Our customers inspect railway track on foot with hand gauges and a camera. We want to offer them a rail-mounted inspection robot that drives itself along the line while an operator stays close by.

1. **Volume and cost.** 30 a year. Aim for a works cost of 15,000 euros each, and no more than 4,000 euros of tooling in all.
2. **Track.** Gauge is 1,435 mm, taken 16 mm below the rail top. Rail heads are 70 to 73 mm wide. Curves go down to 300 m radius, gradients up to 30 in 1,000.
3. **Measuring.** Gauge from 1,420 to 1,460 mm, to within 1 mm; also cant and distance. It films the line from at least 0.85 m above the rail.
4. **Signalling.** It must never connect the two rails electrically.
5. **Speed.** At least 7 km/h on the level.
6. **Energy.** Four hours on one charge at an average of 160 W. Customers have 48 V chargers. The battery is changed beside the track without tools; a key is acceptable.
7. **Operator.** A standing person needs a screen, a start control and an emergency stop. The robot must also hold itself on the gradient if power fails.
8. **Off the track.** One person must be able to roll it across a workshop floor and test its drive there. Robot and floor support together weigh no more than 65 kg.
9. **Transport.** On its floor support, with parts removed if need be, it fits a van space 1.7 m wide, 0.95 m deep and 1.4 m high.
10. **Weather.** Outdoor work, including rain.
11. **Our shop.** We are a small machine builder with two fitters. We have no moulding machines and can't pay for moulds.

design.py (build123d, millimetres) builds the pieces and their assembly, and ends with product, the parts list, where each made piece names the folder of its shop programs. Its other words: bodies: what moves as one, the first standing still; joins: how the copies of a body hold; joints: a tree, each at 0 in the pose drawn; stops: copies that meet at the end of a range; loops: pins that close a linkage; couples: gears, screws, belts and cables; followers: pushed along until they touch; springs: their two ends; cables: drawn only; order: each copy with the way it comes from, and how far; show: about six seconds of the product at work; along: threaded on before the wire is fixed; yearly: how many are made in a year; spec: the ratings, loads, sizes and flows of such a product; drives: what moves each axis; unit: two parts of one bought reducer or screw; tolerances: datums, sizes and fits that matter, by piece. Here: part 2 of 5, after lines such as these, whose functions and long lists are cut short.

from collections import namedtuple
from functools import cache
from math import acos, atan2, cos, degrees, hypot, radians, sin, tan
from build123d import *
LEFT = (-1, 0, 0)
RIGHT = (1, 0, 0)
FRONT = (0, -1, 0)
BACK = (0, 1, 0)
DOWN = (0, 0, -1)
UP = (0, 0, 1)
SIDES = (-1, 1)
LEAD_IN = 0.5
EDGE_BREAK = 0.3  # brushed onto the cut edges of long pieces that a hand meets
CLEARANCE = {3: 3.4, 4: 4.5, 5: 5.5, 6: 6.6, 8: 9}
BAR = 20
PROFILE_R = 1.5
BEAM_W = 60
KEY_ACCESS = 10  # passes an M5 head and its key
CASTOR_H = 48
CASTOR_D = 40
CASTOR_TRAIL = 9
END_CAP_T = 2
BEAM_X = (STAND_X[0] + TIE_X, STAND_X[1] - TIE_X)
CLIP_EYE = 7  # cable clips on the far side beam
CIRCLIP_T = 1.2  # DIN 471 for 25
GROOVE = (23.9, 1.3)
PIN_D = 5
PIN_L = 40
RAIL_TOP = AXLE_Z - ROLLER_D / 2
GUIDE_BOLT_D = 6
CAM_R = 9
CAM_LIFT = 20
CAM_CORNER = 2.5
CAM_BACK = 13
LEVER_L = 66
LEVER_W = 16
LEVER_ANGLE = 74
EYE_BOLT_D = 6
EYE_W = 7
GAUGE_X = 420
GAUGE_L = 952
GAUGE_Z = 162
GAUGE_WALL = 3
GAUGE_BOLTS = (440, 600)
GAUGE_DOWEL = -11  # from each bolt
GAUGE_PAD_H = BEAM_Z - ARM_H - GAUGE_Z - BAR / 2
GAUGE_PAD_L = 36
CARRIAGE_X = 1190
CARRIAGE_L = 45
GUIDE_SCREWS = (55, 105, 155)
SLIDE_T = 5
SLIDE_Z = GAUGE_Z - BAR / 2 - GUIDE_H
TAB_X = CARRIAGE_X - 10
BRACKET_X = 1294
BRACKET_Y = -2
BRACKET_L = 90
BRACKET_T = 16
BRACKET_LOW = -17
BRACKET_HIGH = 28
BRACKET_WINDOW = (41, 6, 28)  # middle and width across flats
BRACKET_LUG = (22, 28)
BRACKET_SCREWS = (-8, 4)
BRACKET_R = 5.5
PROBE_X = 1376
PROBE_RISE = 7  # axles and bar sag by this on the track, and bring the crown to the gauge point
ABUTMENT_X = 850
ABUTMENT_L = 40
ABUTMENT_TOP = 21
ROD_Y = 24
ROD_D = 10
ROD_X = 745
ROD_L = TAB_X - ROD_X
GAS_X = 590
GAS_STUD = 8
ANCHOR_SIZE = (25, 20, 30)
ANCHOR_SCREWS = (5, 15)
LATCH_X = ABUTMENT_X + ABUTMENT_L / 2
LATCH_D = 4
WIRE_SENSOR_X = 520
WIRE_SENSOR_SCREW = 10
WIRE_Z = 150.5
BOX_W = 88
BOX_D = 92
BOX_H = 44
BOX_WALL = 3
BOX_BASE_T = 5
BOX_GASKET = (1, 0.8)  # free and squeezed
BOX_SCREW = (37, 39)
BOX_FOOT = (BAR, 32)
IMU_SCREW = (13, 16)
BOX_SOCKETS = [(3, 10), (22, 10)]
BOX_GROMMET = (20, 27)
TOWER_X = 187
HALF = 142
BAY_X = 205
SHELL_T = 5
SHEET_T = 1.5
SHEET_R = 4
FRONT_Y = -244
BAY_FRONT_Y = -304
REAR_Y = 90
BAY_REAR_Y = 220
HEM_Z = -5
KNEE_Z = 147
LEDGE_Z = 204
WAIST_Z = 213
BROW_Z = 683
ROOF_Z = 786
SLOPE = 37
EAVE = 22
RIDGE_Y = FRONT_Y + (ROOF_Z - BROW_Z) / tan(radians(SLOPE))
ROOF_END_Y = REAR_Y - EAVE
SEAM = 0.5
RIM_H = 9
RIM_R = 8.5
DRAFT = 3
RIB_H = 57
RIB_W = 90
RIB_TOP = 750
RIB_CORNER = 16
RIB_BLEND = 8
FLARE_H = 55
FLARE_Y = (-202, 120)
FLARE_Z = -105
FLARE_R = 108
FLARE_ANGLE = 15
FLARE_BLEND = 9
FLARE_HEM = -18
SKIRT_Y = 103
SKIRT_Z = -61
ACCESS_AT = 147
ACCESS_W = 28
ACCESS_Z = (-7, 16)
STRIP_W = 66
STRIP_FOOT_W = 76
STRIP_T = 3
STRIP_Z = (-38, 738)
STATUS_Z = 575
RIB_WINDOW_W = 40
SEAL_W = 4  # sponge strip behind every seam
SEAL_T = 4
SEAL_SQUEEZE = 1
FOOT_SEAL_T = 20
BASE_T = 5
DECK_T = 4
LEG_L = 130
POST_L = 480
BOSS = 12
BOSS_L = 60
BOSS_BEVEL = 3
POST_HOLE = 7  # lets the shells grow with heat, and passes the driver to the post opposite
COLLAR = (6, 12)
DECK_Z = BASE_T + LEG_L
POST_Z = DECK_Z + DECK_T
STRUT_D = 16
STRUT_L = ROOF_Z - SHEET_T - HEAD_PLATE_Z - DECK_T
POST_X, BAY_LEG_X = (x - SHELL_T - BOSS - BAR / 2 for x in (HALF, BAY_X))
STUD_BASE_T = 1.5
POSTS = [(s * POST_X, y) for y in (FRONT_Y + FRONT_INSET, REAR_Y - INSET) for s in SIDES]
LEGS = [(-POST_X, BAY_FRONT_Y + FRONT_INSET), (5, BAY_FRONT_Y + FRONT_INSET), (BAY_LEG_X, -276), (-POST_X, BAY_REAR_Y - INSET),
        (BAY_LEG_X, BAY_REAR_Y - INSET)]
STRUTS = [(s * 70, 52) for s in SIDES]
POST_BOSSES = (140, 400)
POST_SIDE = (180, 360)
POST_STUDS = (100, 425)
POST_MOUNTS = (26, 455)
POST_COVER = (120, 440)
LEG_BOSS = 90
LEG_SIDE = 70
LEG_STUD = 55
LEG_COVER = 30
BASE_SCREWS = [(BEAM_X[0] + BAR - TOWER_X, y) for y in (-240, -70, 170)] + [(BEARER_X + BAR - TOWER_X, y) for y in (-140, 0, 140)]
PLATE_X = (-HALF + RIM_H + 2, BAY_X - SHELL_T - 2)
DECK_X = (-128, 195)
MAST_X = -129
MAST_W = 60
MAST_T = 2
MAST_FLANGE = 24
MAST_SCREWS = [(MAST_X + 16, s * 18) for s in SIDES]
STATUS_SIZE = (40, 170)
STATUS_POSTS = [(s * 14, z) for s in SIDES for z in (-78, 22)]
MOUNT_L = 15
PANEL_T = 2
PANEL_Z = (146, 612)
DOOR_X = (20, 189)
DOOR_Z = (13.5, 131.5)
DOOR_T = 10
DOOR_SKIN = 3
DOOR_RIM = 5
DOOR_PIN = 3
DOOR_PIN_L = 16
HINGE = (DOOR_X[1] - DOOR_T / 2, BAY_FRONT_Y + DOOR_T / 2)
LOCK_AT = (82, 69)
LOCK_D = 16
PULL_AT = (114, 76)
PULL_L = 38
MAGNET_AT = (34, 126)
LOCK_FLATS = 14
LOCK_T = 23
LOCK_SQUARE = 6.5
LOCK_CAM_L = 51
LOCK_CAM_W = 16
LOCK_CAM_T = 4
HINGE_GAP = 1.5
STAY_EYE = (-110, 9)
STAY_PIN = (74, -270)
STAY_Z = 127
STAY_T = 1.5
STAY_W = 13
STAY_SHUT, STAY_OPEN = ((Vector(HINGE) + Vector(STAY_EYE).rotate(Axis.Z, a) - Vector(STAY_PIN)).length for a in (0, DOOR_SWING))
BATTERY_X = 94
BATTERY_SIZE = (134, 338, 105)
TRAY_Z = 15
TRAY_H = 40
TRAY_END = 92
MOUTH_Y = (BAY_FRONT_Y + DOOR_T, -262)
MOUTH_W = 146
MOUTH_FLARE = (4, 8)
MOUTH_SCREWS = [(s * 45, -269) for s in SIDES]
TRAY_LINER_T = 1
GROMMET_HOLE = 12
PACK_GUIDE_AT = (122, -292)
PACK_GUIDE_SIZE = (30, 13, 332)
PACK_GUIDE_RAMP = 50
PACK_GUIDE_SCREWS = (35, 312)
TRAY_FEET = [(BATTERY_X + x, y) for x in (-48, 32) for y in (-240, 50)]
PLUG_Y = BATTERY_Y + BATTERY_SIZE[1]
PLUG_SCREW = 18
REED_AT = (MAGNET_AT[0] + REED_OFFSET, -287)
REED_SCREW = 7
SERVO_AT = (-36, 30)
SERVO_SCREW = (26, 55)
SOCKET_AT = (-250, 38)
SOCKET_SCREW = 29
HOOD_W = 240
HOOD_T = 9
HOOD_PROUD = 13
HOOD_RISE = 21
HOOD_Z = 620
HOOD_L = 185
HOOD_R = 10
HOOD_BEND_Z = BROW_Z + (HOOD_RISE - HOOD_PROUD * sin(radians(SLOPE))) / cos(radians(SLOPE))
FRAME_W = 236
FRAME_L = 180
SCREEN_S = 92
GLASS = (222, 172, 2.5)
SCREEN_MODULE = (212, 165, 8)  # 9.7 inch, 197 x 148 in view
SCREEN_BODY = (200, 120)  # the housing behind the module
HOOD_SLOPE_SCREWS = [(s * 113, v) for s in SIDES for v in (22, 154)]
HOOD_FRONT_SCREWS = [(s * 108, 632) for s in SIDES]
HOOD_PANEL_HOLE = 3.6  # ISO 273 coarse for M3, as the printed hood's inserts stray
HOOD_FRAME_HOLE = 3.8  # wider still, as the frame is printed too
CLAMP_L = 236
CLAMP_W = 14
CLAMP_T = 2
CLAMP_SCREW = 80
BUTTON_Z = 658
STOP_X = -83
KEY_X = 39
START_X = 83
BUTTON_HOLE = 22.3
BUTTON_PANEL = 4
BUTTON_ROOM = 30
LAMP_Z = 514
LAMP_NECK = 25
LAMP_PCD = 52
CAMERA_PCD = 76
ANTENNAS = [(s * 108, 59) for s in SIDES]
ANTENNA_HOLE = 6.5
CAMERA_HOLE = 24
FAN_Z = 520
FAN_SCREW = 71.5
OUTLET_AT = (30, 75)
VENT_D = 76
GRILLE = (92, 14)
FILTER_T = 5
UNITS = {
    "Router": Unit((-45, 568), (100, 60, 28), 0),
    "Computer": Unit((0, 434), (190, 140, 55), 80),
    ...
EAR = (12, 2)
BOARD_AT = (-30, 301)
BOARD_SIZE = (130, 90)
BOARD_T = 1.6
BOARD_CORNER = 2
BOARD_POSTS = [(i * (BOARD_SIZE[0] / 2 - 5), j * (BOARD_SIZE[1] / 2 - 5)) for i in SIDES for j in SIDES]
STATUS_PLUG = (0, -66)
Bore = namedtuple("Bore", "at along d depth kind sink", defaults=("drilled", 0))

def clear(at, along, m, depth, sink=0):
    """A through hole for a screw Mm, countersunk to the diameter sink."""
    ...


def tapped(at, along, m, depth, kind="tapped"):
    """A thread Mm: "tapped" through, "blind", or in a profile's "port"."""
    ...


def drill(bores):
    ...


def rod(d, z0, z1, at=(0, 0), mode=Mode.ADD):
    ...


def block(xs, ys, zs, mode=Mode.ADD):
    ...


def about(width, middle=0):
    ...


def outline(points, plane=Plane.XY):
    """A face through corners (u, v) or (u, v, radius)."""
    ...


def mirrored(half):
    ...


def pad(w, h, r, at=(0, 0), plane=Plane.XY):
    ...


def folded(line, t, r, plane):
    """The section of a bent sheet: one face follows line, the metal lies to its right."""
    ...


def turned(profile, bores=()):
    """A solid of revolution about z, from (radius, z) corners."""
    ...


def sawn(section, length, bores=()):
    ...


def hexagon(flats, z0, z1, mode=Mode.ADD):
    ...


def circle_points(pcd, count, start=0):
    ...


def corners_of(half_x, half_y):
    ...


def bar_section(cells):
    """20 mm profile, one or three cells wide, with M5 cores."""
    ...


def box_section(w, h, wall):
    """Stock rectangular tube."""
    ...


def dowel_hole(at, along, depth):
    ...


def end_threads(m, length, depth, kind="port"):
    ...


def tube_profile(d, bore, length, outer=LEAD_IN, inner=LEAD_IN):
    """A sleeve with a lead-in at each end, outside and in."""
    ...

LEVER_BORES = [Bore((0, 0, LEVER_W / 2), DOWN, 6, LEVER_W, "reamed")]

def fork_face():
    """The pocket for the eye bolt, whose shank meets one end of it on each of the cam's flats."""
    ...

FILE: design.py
def make_release_lever():
    """A quarter turn lifts the cam past centre onto its high flat, and draws the carrier back."""
    low, top = -CAM_R - CAM_LIFT, CAM_BACK
    way, side = Vector(-cos(radians(LEVER_ANGLE)), sin(radians(LEVER_ANGLE))), Vector(sin(radians(LEVER_ANGLE)),
            cos(radians(LEVER_ANGLE)))
    tip = [way * LEVER_L + side * (s * 4) for s in (1, -1)]
    roots = [tip[0] - way * ((tip[0].Y - top) / way.Y), tip[1] - way * ((tip[1].X + CAM_R) / way.X)]
    with BuildPart() as part:
        extrude(outline([(-CAM_R, low, 3), (CAM_R, low, CAM_CORNER), (CAM_R, top, 4), (roots[0].X, top, 4.5),
                         *((p.X, p.Y, 3) for p in tip), (-CAM_R, roots[1].Y, 4.5)]),
                LEVER_W / 2, both=True)
        extrude(fork_face(), LEVER_L, mode=Mode.SUBTRACT)
        drill(LEVER_BORES)
    return part.part


# ---------------------------------------------------------------- gauge slide

ABUTMENT_SCREWS = (ABUTMENT_L / 4, 3 * ABUTMENT_L / 4)
BAR_BOLTS = [*GAUGE_BOLTS, *(ABUTMENT_X + x for x in ABUTMENT_SCREWS)]
ANCHOR_X = GAS_X - ANCHOR_SIZE[2]
BAR_SIDE_BOLTS = [*(WIRE_SENSOR_X + s * WIRE_SENSOR_SCREW for s in SIDES), *(ANCHOR_X + x for x in ANCHOR_SCREWS)]
GAUGE_BAR_BORES = [*(clear((0, -BAR / 2, x - GAUGE_X), BACK, 5, BAR) for x in BAR_BOLTS),
                   *(clear((-BAR / 2, 0, x - GAUGE_X), RIGHT, 5, BAR) for x in BAR_SIDE_BOLTS),
                   *(dowel_hole((0, BAR / 2, x + GAUGE_DOWEL - GAUGE_X), FRONT, GAUGE_WALL) for x in GAUGE_BOLTS),
                   *(tapped((0, -BAR / 2, CARRIAGE_X + x - GAUGE_X), BACK, 3, GAUGE_WALL) for x in GUIDE_SCREWS)]
GAUGE_PAD_BORES = [clear((0, -GAUGE_PAD_H / 2, GAUGE_PAD_L / 2), BACK, 5, GAUGE_PAD_H),
                   dowel_hole((0, -GAUGE_PAD_H / 2, GAUGE_PAD_L / 2 + GAUGE_DOWEL), BACK, GAUGE_PAD_H)]
GAUGE_ROD_BORES = [tapped((0, 0, 0), UP, 5, 10, "blind"), tapped((0, 0, ROD_L), DOWN, 6, 12, "blind"),
                   Bore((0, ROD_D / 2, LATCH_X - ROD_X), FRONT, LATCH_D + 1, ROD_D)]
ANCHOR_Y = (BAR + ANCHOR_SIZE[0]) / 2
ANCHOR_BORES = [*(tapped((-ANCHOR_SIZE[0] / 2, 0, z), RIGHT, 5, 12, "blind") for z in ANCHOR_SCREWS),
                tapped((ROD_Y - ANCHOR_Y, 0, ANCHOR_SIZE[2]), DOWN, 5, GAS_STUD + 0.5, "blind")]
ABUTMENT_ROD_BORE = Bore((ROD_Y, 0, ABUTMENT_L), DOWN, ROD_D + 0.2, ABUTMENT_L)
ABUTMENT_BORES = [*(clear((0, ABUTMENT_TOP, z), FRONT, 5, ABUTMENT_TOP - BAR / 2) for z in ABUTMENT_SCREWS),
                  tapped((ROD_Y, ABUTMENT_TOP, LATCH_X - ABUTMENT_X), FRONT, 8, 15, "blind")]
SLIDE_L = BRACKET_X - CARRIAGE_X
SLIDE_TAB = about(18, ROD_Y)
SLIDE_R = 8
CARRIAGE_SCREWS = [(CARRIAGE_L / 2 + u, v) for u, v in corners_of(10, 10)]
SLIDE_BORES = [*(clear((*p, 0), DOWN, 3, SLIDE_T) for p in CARRIAGE_SCREWS),
               clear((TAB_X - CARRIAGE_X, ROD_Y, GAUGE_Z - SLIDE_Z), RIGHT, 6, SLIDE_T),
               tapped((TAB_X - CARRIAGE_X, ROD_Y, WIRE_Z - SLIDE_Z), RIGHT, 3, SLIDE_T),
               *(clear((SLIDE_L, BRACKET_Y, RAIL_TOP - SLIDE_Z + v), LEFT, 4, SLIDE_T) for v in BRACKET_SCREWS)]
BRACKET_BORES = [tapped((PROBE_X - BRACKET_X, PROBE_RISE, BRACKET_Y - ROD_Y), BACK, 8, BRACKET_HIGH - PROBE_RISE),
                 *(tapped((0, v, 0), RIGHT, 4, 13, "blind") for v in BRACKET_SCREWS)]


def make_gauge_bar():
    return sawn(box_section(BAR, BAR, GAUGE_WALL), GAUGE_L, GAUGE_BAR_BORES)


def make_gauge_pad():
    return sawn(Rectangle(BAR, GAUGE_PAD_H), GAUGE_PAD_L, GAUGE_PAD_BORES)


def make_gauge_rod():
    """The index plunger drops into its cross hole when the slide is pushed back."""
    return sawn(Circle(ROD_D / 2), ROD_L, GAUGE_ROD_BORES)


def make_spring_anchor():
    return sawn(Rectangle(*ANCHOR_SIZE[:2]), ANCHOR_SIZE[2], ANCHOR_BORES)


def make_abutment():
    """Guides the gauge rod and carries its latch."""
    edge, relief, end = BAR / 2, 5.5, ROD_Y + 12
    with BuildPart() as part:
        extrude(outline([(-edge, edge), (edge + relief, edge, relief), (edge + relief, -edge), (end, -edge, 2),
                         (end, ABUTMENT_TOP, 2), (-edge, ABUTMENT_TOP, 2)]), ABUTMENT_L)
        drill([ABUTMENT_ROD_BORE, *ABUTMENT_BORES])
    return part.part


def make_slide_plate():
    """Lies under the carriage: one tab rises to the spring rod, the other drops to the bracket."""
    rod_z, drop, near, far = GAUGE_Z - SLIDE_Z, RAIL_TOP - SLIDE_Z, TAB_X - CARRIAGE_X, SLIDE_L - SLIDE_T
    plan = [(near - 1, SLIDE_TAB[0]), (5, SLIDE_TAB[0]), (5, -17), (CARRIAGE_L, -17), (CARRIAGE_L + 10, -9), (SLIDE_L + 1, -9),
            (SLIDE_L + 1, 9), (CARRIAGE_L + 20, 9),
            (CARRIAGE_L - 5, SLIDE_TAB[1]), (near - 1, SLIDE_TAB[1])]
    with BuildPart() as part:
        extrude(folded([(far, drop + BRACKET_SCREWS[0] - 7), (far, -SLIDE_T), (near, -SLIDE_T), (near, rod_z + 9)], SLIDE_T,
                       SLIDE_R, Plane.XZ), SLIDE_L, both=True)
        extrude(outline(plan), SLIDE_L, both=True, mode=Mode.INTERSECT)
        drill(SLIDE_BORES)
    return part.part


def make_gauge_bracket():
    """Acetal, so that the gauge roller can't join the two rails electrically; the roller hangs from a lug, in line with the rod."""
    *middle, flats = BRACKET_WINDOW
    window = [(middle[0] + u, middle[1] + v, BRACKET_R) for u, v in circle_points(flats / cos(radians(30)), 6, 30)]
    with BuildPart() as part:
        extrude(pad(BRACKET_L, BRACKET_HIGH - BRACKET_LOW, 2, (BRACKET_L / 2, (BRACKET_LOW + BRACKET_HIGH) / 2)),
                BRACKET_T / 2, both=True)
        extrude(pad(BRACKET_LUG[0], BRACKET_HIGH - PROBE_RISE, 2, (BRACKET_L - BRACKET_LUG[0] / 2, (PROBE_RISE + BRACKET_HIGH) / 2)),
                -BRACKET_T / 2 - BRACKET_LUG[1])
        extrude(outline(window), BRACKET_T, both=True, mode=Mode.SUBTRACT)
        drill(BRACKET_BORES)
    return part.part


# ---------------------------------------------------------------- sensor box

BOX_BASE_BORES = [*(clear((*p, BOX_BASE_T), DOWN, 5, BOX_BASE_T, 11.3) for p in corners_of(*BOX_FOOT)),
                  *(clear((*p, BOX_BASE_T), DOWN, 4, BOX_BASE_T) for p in corners_of(*BOX_SCREW)),
                  *(tapped((s * IMU_SCREW[0], s * IMU_SCREW[1], BOX_BASE_T), DOWN, 3, BOX_BASE_T) for s in SIDES)]
BOX_CORNER_BORES = [tapped((*p, 0), UP, 4, 10, "blind") for p in corners_of(*BOX_SCREW)]
BOX_WALL_BORES = [*(Bore((-BOX_W / 2, *p), RIGHT, 8.2, BOX_WALL) for p in BOX_SOCKETS),
                  Bore((-BOX_W / 2, *BOX_GROMMET), RIGHT, 10, BOX_WALL)]


def make_box_base():
    return sawn(pad(BOX_W, BOX_D, 3), BOX_BASE_T, BOX_BASE_BORES)


def box_cavity():
    x, y, boss, r = BOX_W / 2 - BOX_WALL, BOX_D / 2 - BOX_WALL, 9, 6.5
    with BuildSketch() as sketch:
        Rectangle(2 * x, 2 * y)
        with GridLocations(2 * x, 2 * y, 2, 2):
            RectangleRounded(2 * boss, 2 * boss, 2.4, mode=Mode.SUBTRACT)
        fillet([v for v in vertices() if abs(v.X) > x - 0.1 or abs(v.Y) > y - 0.1], r)
    return sketch.sketch


def make_box_cover():
    with BuildPart() as part:
        extrude(pad(BOX_W, BOX_D, 3), BOX_H)
        extrude(box_cavity(), BOX_H - BOX_WALL, mode=Mode.SUBTRACT)
        drill(BOX_CORNER_BORES + BOX_WALL_BORES)
    return part.part


def make_box_gasket():
    with BuildPart() as part:
        extrude(pad(BOX_W, BOX_D, 3), BOX_GASKET[0])
        extrude(box_cavity(), BOX_GASKET[0], mode=Mode.SUBTRACT)
        drill([clear((*p, 0), UP, 4, BOX_GASKET[0]) for p in corners_of(*BOX_SCREW)])
    return part.part


# ---------------------------------------------------------------- skeleton

def along_x(z):
    return Bore((-BAR / 2, 0, z), RIGHT, POST_HOLE, BAR)


def along_y(z):
    return Bore((0, -BAR / 2, z), BACK, POST_HOLE, BAR)


LEG_BORES = [*end_threads(5, LEG_L, 16), along_x(LEG_BOSS), along_y(LEG_STUD)]
POST_BORES = [*end_threads(5, POST_L, 16), *map(along_x, POST_BOSSES), *map(along_y, POST_STUDS)]
STRUT_BORES = end_threads(5, STRUT_L, 16, "blind")
BOSS_BORES = [Bore((-BOSS / 2, 0, BOSS_L / 2), RIGHT, 6, BOSS)]
SERVO_SCREWS = [(SERVO_AT[0] + u, SERVO_AT[1] + v) for u, v in corners_of(*SERVO_SCREW)]
BASE_PLATE_BORES = [*(clear((*p, 0), UP, 5, BASE_T, 11.3) for p in LEGS), *(tapped((*p, 0), UP, 4, BASE_T) for p in SERVO_SCREWS),
                    Bore((*HINGE, 0), UP, DOOR_PIN, BASE_T, "reamed")]
DECK_BORES = [*(tapped((*p, 0), UP, 4, DECK_T) for p in MAST_SCREWS),
              *(tapped((REED_AT[0] + s * REED_SCREW, REED_AT[1], 0), UP, 3, DECK_T) for s in SIDES),
              Bore((*HINGE, 0), UP, DOOR_PIN, DECK_T, "reamed")]
PACK_GUIDE_BORES = [*(tapped((0, PACK_GUIDE_SIZE[1] / 2, z), FRONT, 4, PACK_GUIDE_SIZE[1]) for z in PACK_GUIDE_SCREWS),
                    Bore((PACK_GUIDE_AT[0] - POST_X, PACK_GUIDE_SIZE[1] / 2, POSTS[1][1] - PACK_GUIDE_AT[1]), FRONT, KEY_ACCESS,
                         PACK_GUIDE_SIZE[1])]
MOUTH_FEET = [(BATTERY_X + x, y) for x, y in MOUTH_SCREWS]
HEAD_PLATE_BORES = [tapped((*p, 0), UP, 4, DECK_T) for p in MAST_SCREWS]


def make_leg():
    return sawn(bar_section(1), LEG_L, LEG_BORES)


def make_post():
    return sawn(bar_section(1), POST_L, POST_BORES)


def make_strut():
    return sawn(Circle(STRUT_D / 2), STRUT_L, STRUT_BORES)


def boss_section():
    """Of the shells' own plastic; bevelled to clear the inside of the left shell's rim."""
    with BuildSketch() as sketch:
        Rectangle(BOSS, BOSS)
        chamfer(vertices().group_by(Axis.X)[-1], BOSS_BEVEL)
    return sketch.sketch


def make_shell_boss():
    return sawn(boss_section(), BOSS_L, BOSS_BORES)


def plate(xs, ys, t, windows, bores):
    """A flat plate with windows (x0, x1, y0, y1)."""
    with BuildPart() as part:
        for (x0, x1, y0, y1), r, mode in [((*xs, *ys), 2, Mode.ADD), *((w, 8, Mode.SUBTRACT) for w in windows)]:
            extrude(pad(x1 - x0, y1 - y0, r, ((x0 + x1) / 2, (y0 + y1) / 2)), t, mode=mode)
        drill(bores)
    return part.part


BAY_Y = (BAY_FRONT_Y + SHEET_T, BAY_REAR_Y - SHEET_T)


def make_base_plate():
    return plate(PLATE_X, BAY_Y, BASE_T, [], [*BASE_PLATE_BORES, *(clear((*p, 0), UP, 5, BASE_T) for p in BASE_SCREWS),
                                              *(clear((*p, 0), UP, 4, BASE_T) for p in TRAY_FEET + MOUTH_FEET)])


def make_deck():
    windows = [(-92, 5, -205, 92), (25, 96, -205, 92), (158, 186, -266, -226), (142, 182, -205, 92), (-92, 160, 112, 195)]
    return plate(DECK_X, BAY_Y, DECK_T, windows,
                 [*DECK_BORES, *(clear((*p, 0), UP, 5, DECK_T) for p in LEGS + POSTS), Bore((*STAY_PIN, 0), UP, 5.1, DECK_T),
                                                   *(clear((PACK_GUIDE_AT[0], PACK_GUIDE_AT[1] + y, 0), UP, 4, DECK_T)
                                                     for y in PACK_GUIDE_SCREWS)])


def make_head_plate():
    return plate((DECK_X[0], -DECK_X[0]), (FRONT_Y + SHEET_T + 1, REAR_Y - SHEET_T - 1), DECK_T, [(-98, 98, -215, 36)],
                 [*HEAD_PLATE_BORES, *(clear((*p, 0), UP, 5, DECK_T) for p in POSTS + STRUTS)])


def ears(name):
    """A unit's screws, from its middle."""
    return corners_of(UNITS[name].ears, (UNITS[name].size[1] + EAR[0]) / 2)


UNIT_SCREWS = [(unit.at[0] + u, unit.at[1] + v) for name, unit in UNITS.items() for u, v in ears(name)]
CLINCH_D = 5.4
BOARD_FEET = [(BOARD_AT[0] + u, BOARD_AT[1] + v) for u, v in BOARD_POSTS]
MOUNTS = [(s * POST_X, POST_Z + z) for s in SIDES for z in POST_MOUNTS]
STANDOFF_D = {3: 4.2, 4: 7.1}
PANEL_BORES = [Bore((*p, 0), UP, d, PANEL_T) for places, d in ((BOARD_FEET, STANDOFF_D[3]), (UNIT_SCREWS, CLINCH_D)) for p in places]
STATUS_FEED_Z = STATUS_Z + STATUS_PLUG[1] - 32


def make_electronics_plate():
    """Its holes pass the headlamp's cable and the front panel's screws."""
    return plate(about(2 * POST_X + 26), PANEL_Z, PANEL_T, [],
                 [*(clear((*p, 0), UP, 5, PANEL_T) for p in MOUNTS),
                  *PANEL_BORES, Bore((0, LAMP_Z, 0), UP, GROMMET_HOLE, PANEL_T),
                  *(Bore((s * POST_X, POST_Z + z, 0), UP, 18, PANEL_T) for s in SIDES for z in POST_STUDS)])


def make_sensor_mast():
    """Carries the status lights into the left shell's rib."""
    with BuildPart() as part:
        extrude(folded([(MAST_FLANGE, 0), (0, 0), (0, POST_L), (MAST_FLANGE, POST_L)], MAST_T, MAST_T, Plane.XZ),
                MAST_W / 2, both=True)
        drill([*(clear((x - MAST_X, y, z), UP, 4, MAST_T) for x, y in MAST_SCREWS for z in (0, POST_L - MAST_T)),
               *(Bore((0, y, STATUS_Z + z - POST_Z), RIGHT, STANDOFF_D[3], MAST_T) for y, z in STATUS_POSTS),
               Bore((0, 0, STATUS_FEED_Z - POST_Z), RIGHT, GROMMET_HOLE, MAST_T)])
    return part.part


TRAY_W = BATTERY_SIZE[0] + 1


def make_bay_mouth():
    """Funnels the pack into the tray and stops the door; the lock's cam swings down into its slot from the right."""
    (front, rear), (wider, length), floor = MOUTH_Y, MOUTH_FLARE, TRAY_Z + TRAY_LINER_T
    opening = lambda y, more: outline(mirrored([(TRAY_W / 2 + more, floor - more), (TRAY_W / 2 + more, DECK_Z)]),
                                      Plane.XZ.offset(-y))
    with BuildPart() as part:
        block(about(MOUTH_W), MOUTH_Y, (BASE_T, TRAY_Z + TRAY_H))
        loft([opening(front, wider), opening(front + length, 0), opening(rear, 0)], ruled=True, mode=Mode.SUBTRACT)
        extrude(pad(42, LOCK_CAM_T + 2 * SEAM, 1, (LOCK_AT[0] + 11 - BATTERY_X, BAY_FRONT_Y + LOCK_T + LOCK_CAM_T / 2)), floor,
                mode=Mode.SUBTRACT)
        drill([Bore((*p, BASE_T), UP, 5, 8.5) for p in MOUTH_SCREWS])
    return part.part


def make_battery_tray():
    side = TRAY_W / 2 + SHEET_T
    channel = folded(mirrored([(side, TRAY_H), (side, -SHEET_T)]), SHEET_T, SHEET_T, Plane.XZ.offset(-TRAY_END))
    with BuildPart() as part:
        extrude(channel, TRAY_END - MOUTH_Y[1] - SEAM, FRONT)
        drill([Bore((x - BATTERY_X, y, 0), DOWN, STANDOFF_D[4], SHEET_T) for x, y in TRAY_FEET])
        drill([clear((s * PLUG_SCREW, PLUG_Y + 12, 0), DOWN, 4, SHEET_T) for s in SIDES])
    return part.part


def make_pack_guide():
    """Under the deck; its ramp takes the pack's nose at the doorway, and it keeps the pack from tipping or hopping."""
    w, h, length = PACK_GUIDE_SIZE
    with BuildPart() as part:
        extrude(outline([(h / 2, 0), (h / 2, length), (-h / 2, length), (-h / 2, h * tan(radians(PACK_GUIDE_RAMP)))], Plane.YZ),
                w / 2, both=True)
        drill(PACK_GUIDE_BORES)
    return part.part


def make_tray_liner():
    """The pack slides on it, insulated from the frame."""
    front, rear = MOUTH_Y[1] + SEAM, PLUG_Y - 2
    return sawn(pad(BATTERY_SIZE[0] - 6, rear - front, 4, (0, (front + rear) / 2)), TRAY_LINER_T)


def board(size, holes):
    return sawn(pad(*size, BOARD_CORNER), BOARD_T, [Bore((*p, 0), UP, 3.2, BOARD_T) for p in holes])


def make_control_board():
    return board(BOARD_SIZE, BOARD_POSTS)


def make_status_board():
    return board(STATUS_SIZE, STATUS_POSTS)


# ---------------------------------------------------------------- covers
# Sponge strips close their seams and the doorway; the fan keeps filtered air pressing outward.

FRONT_LINE = [(BAY_FRONT_Y, HEM_Z), (BAY_FRONT_Y, KNEE_Z), (FRONT_Y, WAIST_Z), (FRONT_Y, BROW_Z), (RIDGE_Y, ROOF_Z),
              (ROOF_END_Y, ROOF_Z)]
REAR_LINE = [(ROOF_END_Y + SHEET_T, ROOF_Z - SHEET_T), (REAR_Y, ROOF_Z - EAVE), (REAR_Y, WAIST_Z), (BAY_REAR_Y, KNEE_Z),
             (BAY_REAR_Y, HEM_Z)]
CORNER_R = 10
SIDE_TOP = [(*p, CORNER_R) for p in FRONT_LINE[3:] + REAR_LINE[1:2]]
COVER_X = (-HALF + RIM_H + SEAM, HALF - SHELL_T - SEAM, BAY_X - SHELL_T - SEAM)
SHELL_BASE_X = -HALF + 20
FACE = Plane.XZ.offset(HOOD_PROUD - FRONT_Y)
DESK = Plane((0, FRONT_Y - HOOD_PROUD, HOOD_BEND_Z), x_dir=RIGHT, z_dir=(0, -sin(radians(SLOPE)), cos(radians(SLOPE))))
STUDS = [(x, FRONT_Y, POST_Z + z) for x, _ in POSTS[:2] for z in POST_STUDS] + [(x, BAY_FRONT_Y, BASE_T + LEG_STUD)
        for x, _ in LEGS[:2]]
COVER_SCREWS = [(x, REAR_Y, POST_Z + z) for x, _ in POSTS[2:] for z in POST_COVER] + [(x, BAY_REAR_Y, BASE_T + LEG_COVER)
        for x, _ in LEGS[3:]]
VENTS = [(0, REAR_Y, FAN_Z), (OUTLET_AT[0], BAY_REAR_Y, OUTLET_AT[1])]
VENT_SCREWS = corners_of(FAN_SCREW / 2, FAN_SCREW / 2)
CAMERA_SCREWS = circle_points(CAMERA_PCD, 3, 90)
LAMP_SCREWS = circle_points(LAMP_PCD, 3, 90)
BUTTONS = (STOP_X, KEY_X, START_X)


def plateau_face(wall):
    """The left shell's side at the forming tool's base; it runs on below the hem."""
    low, wider = FLARE_Z - FLARE_R - 30, 36
    foot = lambda y, s: [(y + s * wider, low, 20), (y + s * wider, SKIRT_Z, 20), (y, FLARE_HEM - 8, 12)]
    corners = [(*p, CORNER_R) for p in FRONT_LINE[1:] + REAR_LINE[1:4]]
    side = outline(foot(BAY_FRONT_Y, -1) + corners + foot(BAY_REAR_Y, 1)[::-1], Plane.YZ.offset(SHELL_BASE_X))
    return offset(side, (SHELL_BASE_X + HALF - RIM_H) * tan(radians(DRAFT)) - wall / cos(radians(DRAFT)))


def shell_form(wall):
    """The left shell's outside, or with a wall its inside, which is the forming tool: a plateau, a rib and a flared foot."""
    face_x, rib_low = wall - HALF, FLARE_Z - 10
    side, plateau = Plane.YZ.offset(face_x), plateau_face(wall)
    rib_less, flare_less = (wall * (1 - sin(radians(angle))) / cos(radians(angle)) for angle in (DRAFT, FLARE_ANGLE))
    rib = pad(RIB_W - 2 * rib_less, RIB_TOP - rib_low - 2 * rib_less, RIB_CORNER - rib_less, (0, (RIB_TOP + rib_low) / 2), side)
    flare_r = FLARE_R - flare_less
    flare = pad(FLARE_Y[1] - FLARE_Y[0] + 2 * flare_r, 2 * flare_r + 2, flare_r, (sum(FLARE_Y) / 2, FLARE_Z - 1), side)
    level = lambda part, x: part.faces().filter_by(Axis.X).filter_by_position(Axis.X, x - 0.01, x + 0.01)[0]
    forms = []
    for face, height, taper, blend in ((rib, RIB_H, DRAFT, RIB_BLEND), (flare, FLARE_H, FLARE_ANGLE, FLARE_BLEND)):
        with BuildPart() as form:
            extrude(-plateau.face(), SHELL_BASE_X - face_x, taper=DRAFT)
            extrude(-face.face(), height, taper=taper)
            fillet(level(form, face_x).inner_wires()[0].edges(), blend + wall)
            fillet(level(form, face_x - height).edges(), RIM_R - wall)
            fillet(level(form, face_x).outer_wire().edges(), RIM_R - wall)
        forms.append(form.part)
    return forms[0] + forms[1]


def shell_trim():
    """What the router leaves, seen from the side: the hem over the arms, the skirt between them and the windows."""
    hem = lambda y, s: [(y + s * 10, 17), (y - s * 22, FLARE_HEM, 12), (s * SKIRT_Y, FLARE_HEM, 8.5), (s * SKIRT_Y, SKIRT_Z, 6)]
    with BuildSketch(Plane.YZ) as sketch:
        add(outline([(BAY_FRONT_Y - 10, ROOF_Z + 10), *hem(BAY_FRONT_Y, -1), *hem(BAY_REAR_Y, 1)[::-1],
                     (BAY_REAR_Y + 10, ROOF_Z + 10)]))
        with Locations((0, STATUS_Z)):
            RectangleRounded(RIB_WINDOW_W, STATUS_SIZE[1], 8.5, mode=Mode.SUBTRACT)
        # The foot's windows have the router's round corners
        with Locations(*[(s * ACCESS_AT, sum(ACCESS_Z) / 2) for s in SIDES]):
            RectangleRounded(ACCESS_W, ACCESS_Z[1] - ACCESS_Z[0], 6.5, mode=Mode.SUBTRACT)
    return sketch.sketch


def make_left_shell():
    """The windows in its foot show the datum posts' bolts."""
    outside, inside, trim = shell_form(0), shell_form(SHELL_T), shell_trim()
    with BuildPart() as part:
        add(outside)
        add(inside, mode=Mode.SUBTRACT)
        extrude(trim.moved(Location((-HALF + RIM_H, 0, 0))), 2 * RIB_H, LEFT, mode=Mode.INTERSECT)
    return part.part


def make_strip_window():
    """Black to the eye; it passes the status lights' red."""
    low, high = STRIP_Z
    return sawn(outline(mirrored([(STRIP_FOOT_W / 2, low, 6), (STRIP_FOOT_W / 2, low + 28, 20), (STRIP_W / 2, low + 48, 20),
                                  (STRIP_W / 2, high, 5)])), STRIP_T)


LEDGE_Y = (-256, 117)
# The left shell is screwed from inside, through the right posts' holes; then the right one from outside
LEFT_FIXINGS, RIGHT_FIXINGS = (sorted([*((x, y, POST_Z + z) for x, y in POSTS for z in heights if x * s > 0),
                                       *((x, y, BASE_T + low) for x, y in LEGS[:1] + LEGS[2:] if x * s > 0)])
                               for s, heights, low in ((-1, POST_BOSSES, LEG_BOSS), (1, POST_SIDE, LEG_SIDE)))
RIGHT_SCREWS = [(x + BAR / 2 + BOSS + SHELL_T, y, z) for x, y, z in RIGHT_FIXINGS]


def make_right_shell():
    low, high, nib = LEDGE_Z - 2 * SHELL_T - 1, LEDGE_Z + SHELL_T + 1, 12
    side = [(BAY_FRONT_Y + nib, HEM_Z), (BAY_FRONT_Y, HEM_Z + nib, CORNER_R), (*FRONT_LINE[1], CORNER_R), (LEDGE_Y[0] - 4, low),
            (LEDGE_Y[0], low), (LEDGE_Y[0], high), (FRONT_Y - 4, high),
            FRONT_LINE[2], *SIDE_TOP, REAR_LINE[2], (REAR_Y + 8, high), (LEDGE_Y[1], high), (LEDGE_Y[1], low),
            (LEDGE_Y[1] + 8, low), (*REAR_LINE[3], CORNER_R),
            (BAY_REAR_Y, HEM_Z + nib, CORNER_R), (BAY_REAR_Y - nib, HEM_Z)]
    y, z = SOCKET_AT
    with BuildPart() as part:
        extrude(folded([(HALF, ROOF_Z + 1), (HALF, LEDGE_Z), (BAY_X, LEDGE_Z), (BAY_X, HEM_Z - 1)], SHELL_T, SHELL_T, Plane.XZ),
                -BAY_FRONT_Y + 1, both=True)
        extrude(outline(side, Plane.YZ), BAY_X + 1, RIGHT, mode=Mode.INTERSECT)
        extrude(pad(24, 42, 3, SOCKET_AT, Plane.YZ.offset(BAY_X)), SHELL_T, LEFT, mode=Mode.SUBTRACT)
        drill([clear((BAY_X, y, z + s * SOCKET_SCREW), LEFT, 4, SHELL_T) for s in SIDES])
        drill([Bore(p, LEFT, 6, SHELL_T) for p in RIGHT_SCREWS])
    return part.part


def cover_sheet(line, waist, knee):
    """A cover between the shells: wider under the ledge, and notched for the near side beam."""
    slope = (Vector(knee) - Vector(waist)).normalized()
    step = Vector(waist) + slope * ((LEDGE_Z - SHELL_T - 1 - WAIST_Z) / slope.Y)
    square = Vector(slope.Y, -slope.X) * (5 if slope.X < 0 else -5)
    inner, outer = step - square, step + square
    far = -outer.X if slope.X > 0 else REAR_Y
    over_ledge = [(inner.X, inner.Y), (outer.X, outer.Y), (outer.X, ROOF_Z + 1), (far, ROOF_Z + 1), (far, inner.Y)]
    extrude(folded(line, SHEET_T, SHEET_R, Plane.YZ.offset(COVER_X[0])), COVER_X[2] - COVER_X[0], RIGHT)
    extrude(outline(over_ledge, Plane.YZ.offset(COVER_X[1])), BAY_X, RIGHT, mode=Mode.SUBTRACT)
    block((-HALF, BEAM_X[0] + BEAM_W / 2 + 1 - TOWER_X), about(4 * BAY_REAR_Y), (2 * HEM_Z, SEAM), Mode.SUBTRACT)


def break_cut_edges():
    """On both faces of a cover, all along its cut rim."""
    through = lambda edge: abs(edge.length - SHEET_T) < 0.01
    rim = [face for face in faces() if any(map(through, face.edges()))]
    chamfer([edge for face in rim for edge in face.edges() if not through(edge)], EDGE_BREAK)


def desk_bores(kind, z, depth):
    """The hood's six screws, from the depth z under its face outward."""
    return [kind(DESK.from_local_coords((u, v, -z[0])), DESK.z_dir, depth[0]) for u, v in HOOD_SLOPE_SCREWS] + \
           [kind(FACE.from_local_coords((u, v, -z[1])), FACE.z_dir, depth[1]) for u, v in HOOD_FRONT_SCREWS]


def screen_window(size, play, depth):
    extrude(pad(size[0] + 2 * play, size[1] + 2 * play, 2, (0, SCREEN_S), DESK), -depth, mode=Mode.SUBTRACT)

def console_openings(screw_hole):
    """What passes through both the console frame and the front panel."""
    screen_window(SCREEN_BODY, 2, HOOD_RISE + 2 * SHEET_T)
    drill(desk_bores(lambda at, along, depth: Bore(at, along, screw_hole, depth), (HOOD_RISE + SHEET_T, HOOD_PROUD + SHEET_T),
                     (HOOD_RISE, HOOD_PROUD)))
    drill([Bore((x, FRONT_Y + SHEET_T, BUTTON_Z), FRONT, BUTTON_ROOM, HOOD_PROUD) for x in BUTTONS])


def make_front_panel(brushed=True):
    doorway = (DOOR_X[0] - SEAM, DOOR_X[1] + HINGE_GAP), (DOOR_Z[0] - SEAM, DOOR_Z[1] + SEAM)
    roof_holes = [(ANTENNAS, ANTENNA_HOLE), (STRUTS, CLEARANCE[5]), (CAMERA_SCREWS, CLEARANCE[4]), ([(0, 0)], CAMERA_HOLE)]
    with BuildPart() as part:
        cover_sheet(FRONT_LINE, FRONT_LINE[2], FRONT_LINE[1])
        block(doorway[0], (BAY_FRONT_Y, BAY_FRONT_Y + SHEET_T), doorway[1], Mode.SUBTRACT)
        if brushed:
            break_cut_edges()
        console_openings(HOOD_PANEL_HOLE)
        drill([Bore((0, FRONT_Y, LAMP_Z), BACK, LAMP_NECK + 0.5, SHEET_T)])
        drill([clear((u, FRONT_Y, LAMP_Z + v), BACK, 4, SHEET_T) for u, v in LAMP_SCREWS])
        drill([Bore((*p, ROOF_Z), DOWN, d, SHEET_T) for places, d in roof_holes for p in places])
    return part.part


def make_rear_cover(brushed=True):
    """The fan blows in through the upper filter; the air leaves through the lower one."""
    with BuildPart() as part:
        cover_sheet(REAR_LINE, REAR_LINE[2], REAR_LINE[3])
        if brushed:
            break_cut_edges()
        drill([clear(p, FRONT, 5, SHEET_T) for p in COVER_SCREWS])
        for (x, y, z), d in zip(VENTS, (CLEARANCE[4], CLINCH_D)):
            drill([Bore((x, y, z), FRONT, VENT_D - 6, SHEET_T),
                   *(Bore((x + u, y, z + v), FRONT, d, SHEET_T) for u, v in VENT_SCREWS)])
    return part.part


def make_filter():
    return sawn(Circle(VENT_D / 2), FILTER_T)


def make_foot_seal():
    """Shuts the left shell's open foot and its rib, level with the base plate."""
    edge, wall, tip = LEFT_SEAL[1], SHELL_T - HALF - 1, SHELL_T - HALF - RIB_H - 1
    end, rib = SHEET_T + SEAL_T, RIB_W / 2 - SHELL_T
    side = lambda y, s: [(edge, y - s * end), (wall + 4, y - s * end), (wall, y - s * (end + 4)), (wall, s * (rib + 1.5), 12),
                         (tip, s * (rib - 1.5), 4)]
    return sawn(outline(side(BAY_FRONT_Y, -1) + side(BAY_REAR_Y, 1)[::-1]), FOOT_SEAL_T)


LEFT_SEAL = about(SEAL_W, RIM_H - HALF - SEAL_SQUEEZE + SEAL_W / 2)
ROOF_SEAL_Y = ROOF_END_Y - 3


def lining(line):
    """A layer of sponge on the whole inside of a cover, from the base plate up."""
    with BuildPart() as part:
        extrude(folded(line, SHEET_T + SEAL_T, SHEET_R, Plane.YZ), BAY_X, both=True)
        extrude(folded(line, SHEET_T, SHEET_R, Plane.YZ), BAY_X, both=True, mode=Mode.SUBTRACT)
        split(bisect_by=Plane.XY.offset(BASE_T))
    return part.part


def edge_strip(line, side):
    """The strip of that layer which is squeezed against the left shell (side -1) or the right one."""
    inside = lambda by: [(HALF - by, ROOF_Z), (HALF - by, LEDGE_Z - by, SHELL_T + by), (BAY_X - by, LEDGE_Z - by, 2 * SHELL_T - by),
                         (BAY_X - by, 0)]
    near = SHELL_T - SEAL_SQUEEZE
    with BuildPart() as part:
        if side < 0:
            block(LEFT_SEAL, about(4 * BAY_REAR_Y), (0, ROOF_Z))
        else:
            extrude(outline(inside(near) + inside(near + SEAL_W)[::-1], Plane.XZ), 2 * BAY_REAR_Y, both=True)
        add(lining(line), mode=Mode.INTERSECT)
    return part.part


def make_front_seal(side):
    return edge_strip([*FRONT_LINE[:-1], (ROOF_SEAL_Y, ROOF_Z)], side)


def make_rear_seal():
    """Up one edge of the rear cover, across under the roof's edge and down the other."""
    xs = (LEFT_SEAL[0], HALF - SHELL_T + SEAL_SQUEEZE)
    with BuildPart() as part:
        block(xs, about(4 * BAY_REAR_Y), (ROOF_Z - 2 * SEAL_T, ROOF_Z))
        add(lining(REAR_LINE), mode=Mode.INTERSECT)
        block(xs, (ROOF_SEAL_Y, ROOF_END_Y), (ROOF_Z - SHEET_T - SEAL_T - SEAM, ROOF_Z - SEAM))
        for s in SIDES:
            add(edge_strip(REAR_LINE, s))
    return part.part


DOOR_SEAL_Y = (BAY_FRONT_Y + SHEET_T, BAY_FRONT_Y + SHEET_T + SEAL_T)


def make_door_seal():
    """Behind the front panel, round three sides of the doorway; the door's rim wipes into it."""
    out, end = SEAL_W - SEAL_SQUEEZE, HINGE[0] - 3.5
    with BuildPart() as part:
        block((DOOR_X[0] - out, end), DOOR_SEAL_Y, (DOOR_Z[0] - out, DECK_Z))
        block((DOOR_X[0] + SEAL_SQUEEZE, end), DOOR_SEAL_Y, (DOOR_Z[0] + SEAL_SQUEEZE, DOOR_Z[1] - SEAL_SQUEEZE), Mode.SUBTRACT)
    return part.part


def make_hinge_seal():
    with BuildPart() as part:
        block(about(SEAL_W, DOOR_X[1] + HINGE_GAP), DOOR_SEAL_Y, (BASE_T, DECK_Z))
    return part.part


def on_desk(s, depth):
    p = DESK.from_local_coords((0, s, -depth))
    return p.Y, p.Z


def make_console_hood():
    line = [(FRONT_Y - HOOD_PROUD, HOOD_Z), on_desk(0, 0), on_desk(HOOD_L, 0)]
    with BuildPart() as part:
        extrude(folded(line, HOOD_T, 1, Plane.YZ), HOOD_W / 2, both=True)
        ends = [part.faces().sort_by(Axis.Z)[0], part.faces().sort_by(Axis(DESK.origin, DESK.y_dir))[-1]]
        fillet([e for end in ends for e in end.edges().sort_by(SortBy.LENGTH)[:2]], HOOD_R)
        outer = [f for f in part.faces() if f.normal_at().dot(FACE.z_dir + DESK.z_dir) > 1.5]
        fillet([e for f in outer for e in f.edges() if abs(e.length - HOOD_W) > 0.1], 2.5)
        screen_window(SCREEN_MODULE, 0.4, HOOD_T)
        extrude(pad(GLASS[0] + 0.8, GLASS[1] + 0.8, 3.4, (0, SCREEN_S), DESK), -GLASS[2], mode=Mode.SUBTRACT)
        drill(desk_bores(lambda at, along, depth: Bore(at, along, 4, depth), (HOOD_T, HOOD_T), (5, 5)))
        drill([Bore(FACE.from_local_coords((x, BUTTON_Z, -HOOD_T)), FRONT, d, depth) for x in BUTTONS
               for d, depth in ((BUTTON_HOLE, HOOD_T), (BUTTON_ROOM, HOOD_T - BUTTON_PANEL))])
    return part.part


def make_console_frame():
    """Bedded in sealant, between the hood and the front panel."""
    front, low = FRONT_Y - HOOD_PROUD + HOOD_T, HOOD_Z + 4
    bend = on_desk(HOOD_T * tan(radians(90 - SLOPE) / 2), HOOD_T)
    with BuildPart() as part:
        extrude(outline([(front, low), (*bend, 4), on_desk(FRAME_L, HOOD_T), on_desk(FRAME_L, HOOD_RISE), (FRONT_Y, BROW_Z),
                         (FRONT_Y, low)], Plane.YZ), FRAME_W / 2, both=True)
        console_openings(HOOD_FRAME_HOLE)
    return part.part


def make_screen_clamp():
    return sawn(pad(CLAMP_L, CLAMP_W, 2), CLAMP_T, [clear((s * CLAMP_SCREW, 0, 0), UP, 4, CLAMP_T) for s in SIDES])


def make_battery_door():
    """Drawn about its hinge: a skin with a rim, a rib for the lock, a hinge post, a finger pull and a fork for the stay."""
    r, (low, high) = DOOR_T / 2, DOOR_Z
    left, lock_x, pull_x, magnet_x = (x - HINGE[0] for x in (DOOR_X[0], LOCK_AT[0], PULL_AT[0], MAGNET_AT[0]))
    top_rim = 2 * DOOR_RIM + 2
    hollow = pad(-left - r - 2 * DOOR_RIM, high - low - DOOR_RIM - top_rim, 4,
                 ((left - r) / 2, (low + DOOR_RIM + high - top_rim) / 2), Plane.XZ.offset(-r))
    pull = outline([(0, -1), (-4, 0), (-4, -5), (-6, -5), (-6, 3, 2), (0, 3)],
                   Plane((pull_x, -r, PULL_AT[1]), x_dir=BACK, z_dir=RIGHT))
    with BuildPart() as part:
        block((left, 0), (-r, r), DOOR_Z)
        rod(DOOR_T + 1.2, low, high)  # keeps the hinge's strip squeezed, open or shut
        rod(6.4, BASE_T, DECK_Z - 1)
        extrude(hollow, DOOR_T - DOOR_SKIN, FRONT, mode=Mode.SUBTRACT)
        extrude(pull, PULL_L / 2, both=True)
        block(about(28, lock_x), (-r, r), DOOR_Z)
        block(about(14, STAY_EYE[0]), (-r, STAY_EYE[1]), (high - DOOR_PIN_L, high))
        rod(14, high - DOOR_PIN_L, high, STAY_EYE)
        block(about(50, STAY_EYE[0]), about(STAY_W + 2, STAY_EYE[1]), (STAY_Z - 0.2, STAY_Z + STAY_T + 0.2), Mode.SUBTRACT)
        with BuildSketch(Plane((lock_x, -r, LOCK_AT[1]), RIGHT, BACK)):
            Circle((LOCK_D + 0.3) / 2)
            Rectangle(LOCK_FLATS + 0.3, 2 * LOCK_D, mode=Mode.INTERSECT)
        extrude(amount=DOOR_T, mode=Mode.SUBTRACT)
        drill([Bore((*STAY_EYE, high), DOWN, DOOR_PIN, DOOR_PIN_L), Bore((magnet_x, r, MAGNET_AT[1]), FRONT, 6.2, 3)])
        drill([Bore((0, 0, z), way, DOOR_PIN + 0.3, DOOR_PIN_L) for z, way in ((BASE_T, UP), (DECK_Z, DOWN))])
    return part.part


def make_lock_cam():
    """Stands in the bay mouth's slot, where it locks the door and holds the pack on its plug."""
    with BuildPart() as part:
        with BuildSketch():
            SlotCenterPoint((0, LOCK_CAM_L / 2), (0, 0), LOCK_CAM_W)
            Rectangle(LOCK_SQUARE + 0.2, LOCK_SQUARE + 0.2, mode=Mode.SUBTRACT)
        extrude(amount=LOCK_CAM_T)
    return part.part


def make_door_stay():
    """The end of its slot stops the door short of the front panel; a felt ring rubs on it and keeps the door open."""
    with BuildPart() as part:
        with BuildSketch():
            SlotCenterPoint((STAY_OPEN / 2 + 1, 0), (0, 0), STAY_W)
            SlotCenterPoint(((STAY_SHUT + STAY_OPEN) / 2 - 2, 0), (STAY_OPEN - 0.15, 0), 6.3, mode=Mode.SUBTRACT)
            Circle((DOOR_PIN + 0.3) / 2, mode=Mode.SUBTRACT)
        extrude(amount=STAY_T)
    return part.part


# ---------------------------------------------------------------- standard parts

CAP_HEAD = {3: 5.5, 4: 7, 5: 8.5, 6: 10, 8: 13}
BUTTON_HEAD = {3: 5.7, 4: 7.6, 5: 9.5, 6: 10.5, 8: 14}
KEY = {3: 2, 4: 2.5, 5: 3, 6: 4, 8: 5}
SHOULDER_THREAD = 9.5


@cache
def screw(standard, m, length):
    tip = min(0.12 * m, 0.6)
    head = {"ISO4762": [(m / 2, 0), (CAP_HEAD[m] / 2, 0), (CAP_HEAD[m] / 2, 0.9 * m), (CAP_HEAD[m] / 2 - 0.1 * m, m)],
            "DIN7984": [(m / 2, 0), (CAP_HEAD[m] / 2, 0), (CAP_HEAD[m] / 2, 0.55 * m), (CAP_HEAD[m] / 2 - 0.07 * m, 0.62 * m)],
            "ISO7380": [(m / 2, 0), (BUTTON_HEAD[m] / 2, 0), (BUTTON_HEAD[m] / 2, 0.08 * m),
                        (0.36 * BUTTON_HEAD[m], 0.4 * m, 0.6 * m), (0.42 * m, 0.55 * m)],
            "ISO7380-2": [(m / 2, 0), (1.18 * m, 0), (1.18 * m, 0.2 * m), (0.85 * m, 0.2 * m), (0.42 * m, 0.55 * m)],
            "ISO10642": [(m / 2, -0.62 * m), (1.12 * m, 0)], "ISO4026": [(m / 2, 0)]}[standard]
    top = head[-1][1]
    with BuildPart() as part:
        revolve(outline([(0, -length), (m / 2 - tip, -length), (m / 2, tip - length), *head, (0, top)], Plane.XZ), Axis.Z)
        hexagon(m / 2 if standard == "ISO4026" else KEY[m], top - 0.4 * m, top, Mode.SUBTRACT)
    return part.part


def nut(m, flats, high, collar=None):
    """collar: (diameter, z0, z1) of a flange or a nylon insert."""
    with BuildPart() as part:
        hexagon(flats, 0, high)
        if collar:
            rod(*collar)
        rod(m, 0, 2 * high, mode=Mode.SUBTRACT)
    return part.part


def dowel(d, length):
    return turned([(0, 0), (0.4 * d, 0), (d / 2, 0.1 * d), (d / 2, length - 0.1 * d), (0.4 * d, length), (0, length)])


def make_spring_pin():
    # Its slit is left out
    return turned(tube_profile(PIN_D, PIN_D - 2, PIN_L, LEAD_IN, 0))


def make_clinch_nut():
    return turned([(2, -0.9), (CLINCH_D / 2, -0.9), (CLINCH_D / 2, 0), (3.95, 0), (3.95, 2), (2, 2)])


def make_circlip():
    with BuildPart() as part:
        rod(30, 0, CIRCLIP_T)
        block((10, 16.5), about(10), (0, CIRCLIP_T))
        rod(GROOVE[0], 0, CIRCLIP_T, mode=Mode.SUBTRACT)
        block((0, 17), about(2), (0, CIRCLIP_T), Mode.SUBTRACT)
        drill([Bore((14.3, s * 3, 0), UP, 2, CIRCLIP_T) for s in SIDES])
    return part.part


def knurled_pin(d, length):
    # The knurl on its first 3 mm is a plain band
    r, crest = d / 2, d / 2 + 0.04
    return turned([(0, 0), (crest, 0), (crest, 2.8), (r, 3), (r, length - 0.1 * d), (0.4 * d, length), (0, length)])


def shoulder_screw(length):
    """ISO 7379, 6 mm with an M5 thread."""
    d, m, thread = GUIDE_BOLT_D, 5, SHOULDER_THREAD
    r, head = (d - 0.04) / 2, 5
    with BuildPart() as part:
        revolve(outline([(0, -length - thread), (m / 2 - 0.5, -length - thread), (m / 2, 0.5 - length - thread), (m / 2, -length),
                         (r, -length), (r, 0), (head, 0),
                         (head, 0.65 * d), (head - 0.5, 0.72 * d), (0, 0.72 * d)], Plane.XZ), Axis.Z)
        hexagon(d / 2, 0.3 * d, d, Mode.SUBTRACT)
    return part.part


SLOT_NUTS = {6: ([(2.9, -0.6), (2.9, -1.8), (5.2, -1.8), (5.2, -3.3), (3.2, -5.3)], 12),
             8: ([(3.9, -1), (3.9, -3), (9.6, -3), (9.6, -7.3), (6.4, -10.5)], 20)}


@cache
def slot_nut(slot, m):
    """Its origin lies on the profile's face, x along the slot."""
    half, length = SLOT_NUTS[slot]
    with BuildPart() as part:
        extrude(outline(mirrored(half), Plane.YZ), length / 2, both=True)
        rod(m, -12, 0, mode=Mode.SUBTRACT)
    return part.part


def make_wing_screw():
    with BuildPart() as part:
        rod(5, -30, 0)
        rod(10, 0, 6)
        extrude(outline(mirrored([(4, 1), (12, 7, 2), (11, 13, 2), (3, 6)]), Plane.YZ), 1.2, both=True)
    return part.part


def make_panel_collar():
    r, top = COLLAR[0] / 2, STUD_BASE_T + COLLAR[1]
    return turned([(0, 0), (10, 0), (10, STUD_BASE_T), (r, STUD_BASE_T), (r, top - LEAD_IN), (r - LEAD_IN, top), (2, top),
                   (2, STUD_BASE_T), (0, STUD_BASE_T)])


def make_eye_bolt():
    """DIN 444 M6 x 60, about its eye."""
    with BuildPart() as part:
        Sphere(7, rotation=(0, 90, 0))
        block(about(EYE_W), about(15), about(15), Mode.INTERSECT)
        rod(EYE_BOLT_D, 0, 60)
        Cylinder(3.03, 8, rotation=(0, 90, 0), mode=Mode.SUBTRACT)
    return part.part


def make_cable_clip():
    """Its foot grips in a 6 mm slot, along x."""
    foot = [(4.5, -3.2), (4.5, -1.8), (3.13, -1.8), (3.13, 0)]
    with BuildPart() as part:
        extrude(outline(mirrored([*foot, (6, 0), (6, CLIP_EYE + 6, 5)]), Plane.YZ), 5, both=True)
        drill([Bore((-5, 0, CLIP_EYE), RIGHT, 7, 10)])
    return part.part


def make_end_cap():
    # Its ribbed peg is drawn smooth
    with BuildPart() as part:
        extrude(pad(BEAM_W, BAR, PROFILE_R), END_CAP_T)
        rod(4.25, -7, 0)
    return part.part


def tube_cap(w, h, wall):
    # Its ribbed peg is drawn smooth
    with BuildPart() as part:
        extrude(pad(w, h, PROFILE_R), END_CAP_T)
        extrude(pad(w - 2 * wall + 0.05, h - 2 * wall + 0.05, 1), -4)
    return part.part


def make_rubber_mount():
    return turned([(0, -5), (2.5, -5), (2.5, 0), (7.5, 0), (7.5, MOUNT_L), (2.5, MOUNT_L), (2.5, MOUNT_L - 7), (0, MOUNT_L - 7)])


def grommet(hole, wall):
    r, lip = hole / 2, 1.5
    return turned([(r - lip, lip), (r + lip, lip), (r + lip, 0), (r, 0), (r, -wall), (r + lip, -wall), (r + lip, -wall - lip),
                   (r - lip, -wall - lip)])


def make_box_grommet():
    """It grips each of two leads in a hole of its own."""
    with BuildPart() as part:
        add(grommet(10, BOX_WALL))
        rod(8, -BOX_WALL, 0)
        drill([Bore((0, s * 1.7, 0), DOWN, 3.3, BOX_WALL) for s in SIDES])
    return part.part


def ribbed_plug(hole):
    r = hole / 2
    return turned([(0, 1.5), (r + 2, 1.5, 1), (r + 2, 0), (r + 0.03, 0), (r + 0.03, -4), (r - 1.5, -4), (r - 1.5, 0), (0, 0)])


def make_grille():
    """Its louvres slope down and out; the filter lies in its back."""
    side, deep = GRILLE
    with BuildPart() as part:
        extrude(pad(side, side, 4), deep)
        rod(VENT_D, 0, FILTER_T, mode=Mode.SUBTRACT)
        for v in range(-24, 25, 9):
            fall = v - deep + FILTER_T
            extrude(outline([(v, FILTER_T), (v + 6, FILTER_T), (fall + 6, deep), (fall, deep)], Plane.YZ), 25, both=True,
                    mode=Mode.SUBTRACT)
        drill([clear((*p, 0), UP, 4, deep) for p in VENT_SCREWS])
    return part.part


# ---------------------------------------------------------------- bought mechanics

CASTOR_AXLE = (-CASTOR_TRAIL, 0, CASTOR_D / 2 - CASTOR_H)


def make_castor_stem():
    return turned([(0, 11), (4, 11), (4, 0), (13, 0), (13, -4.8), (4, -4.8), (4, -7), (0, -7)])
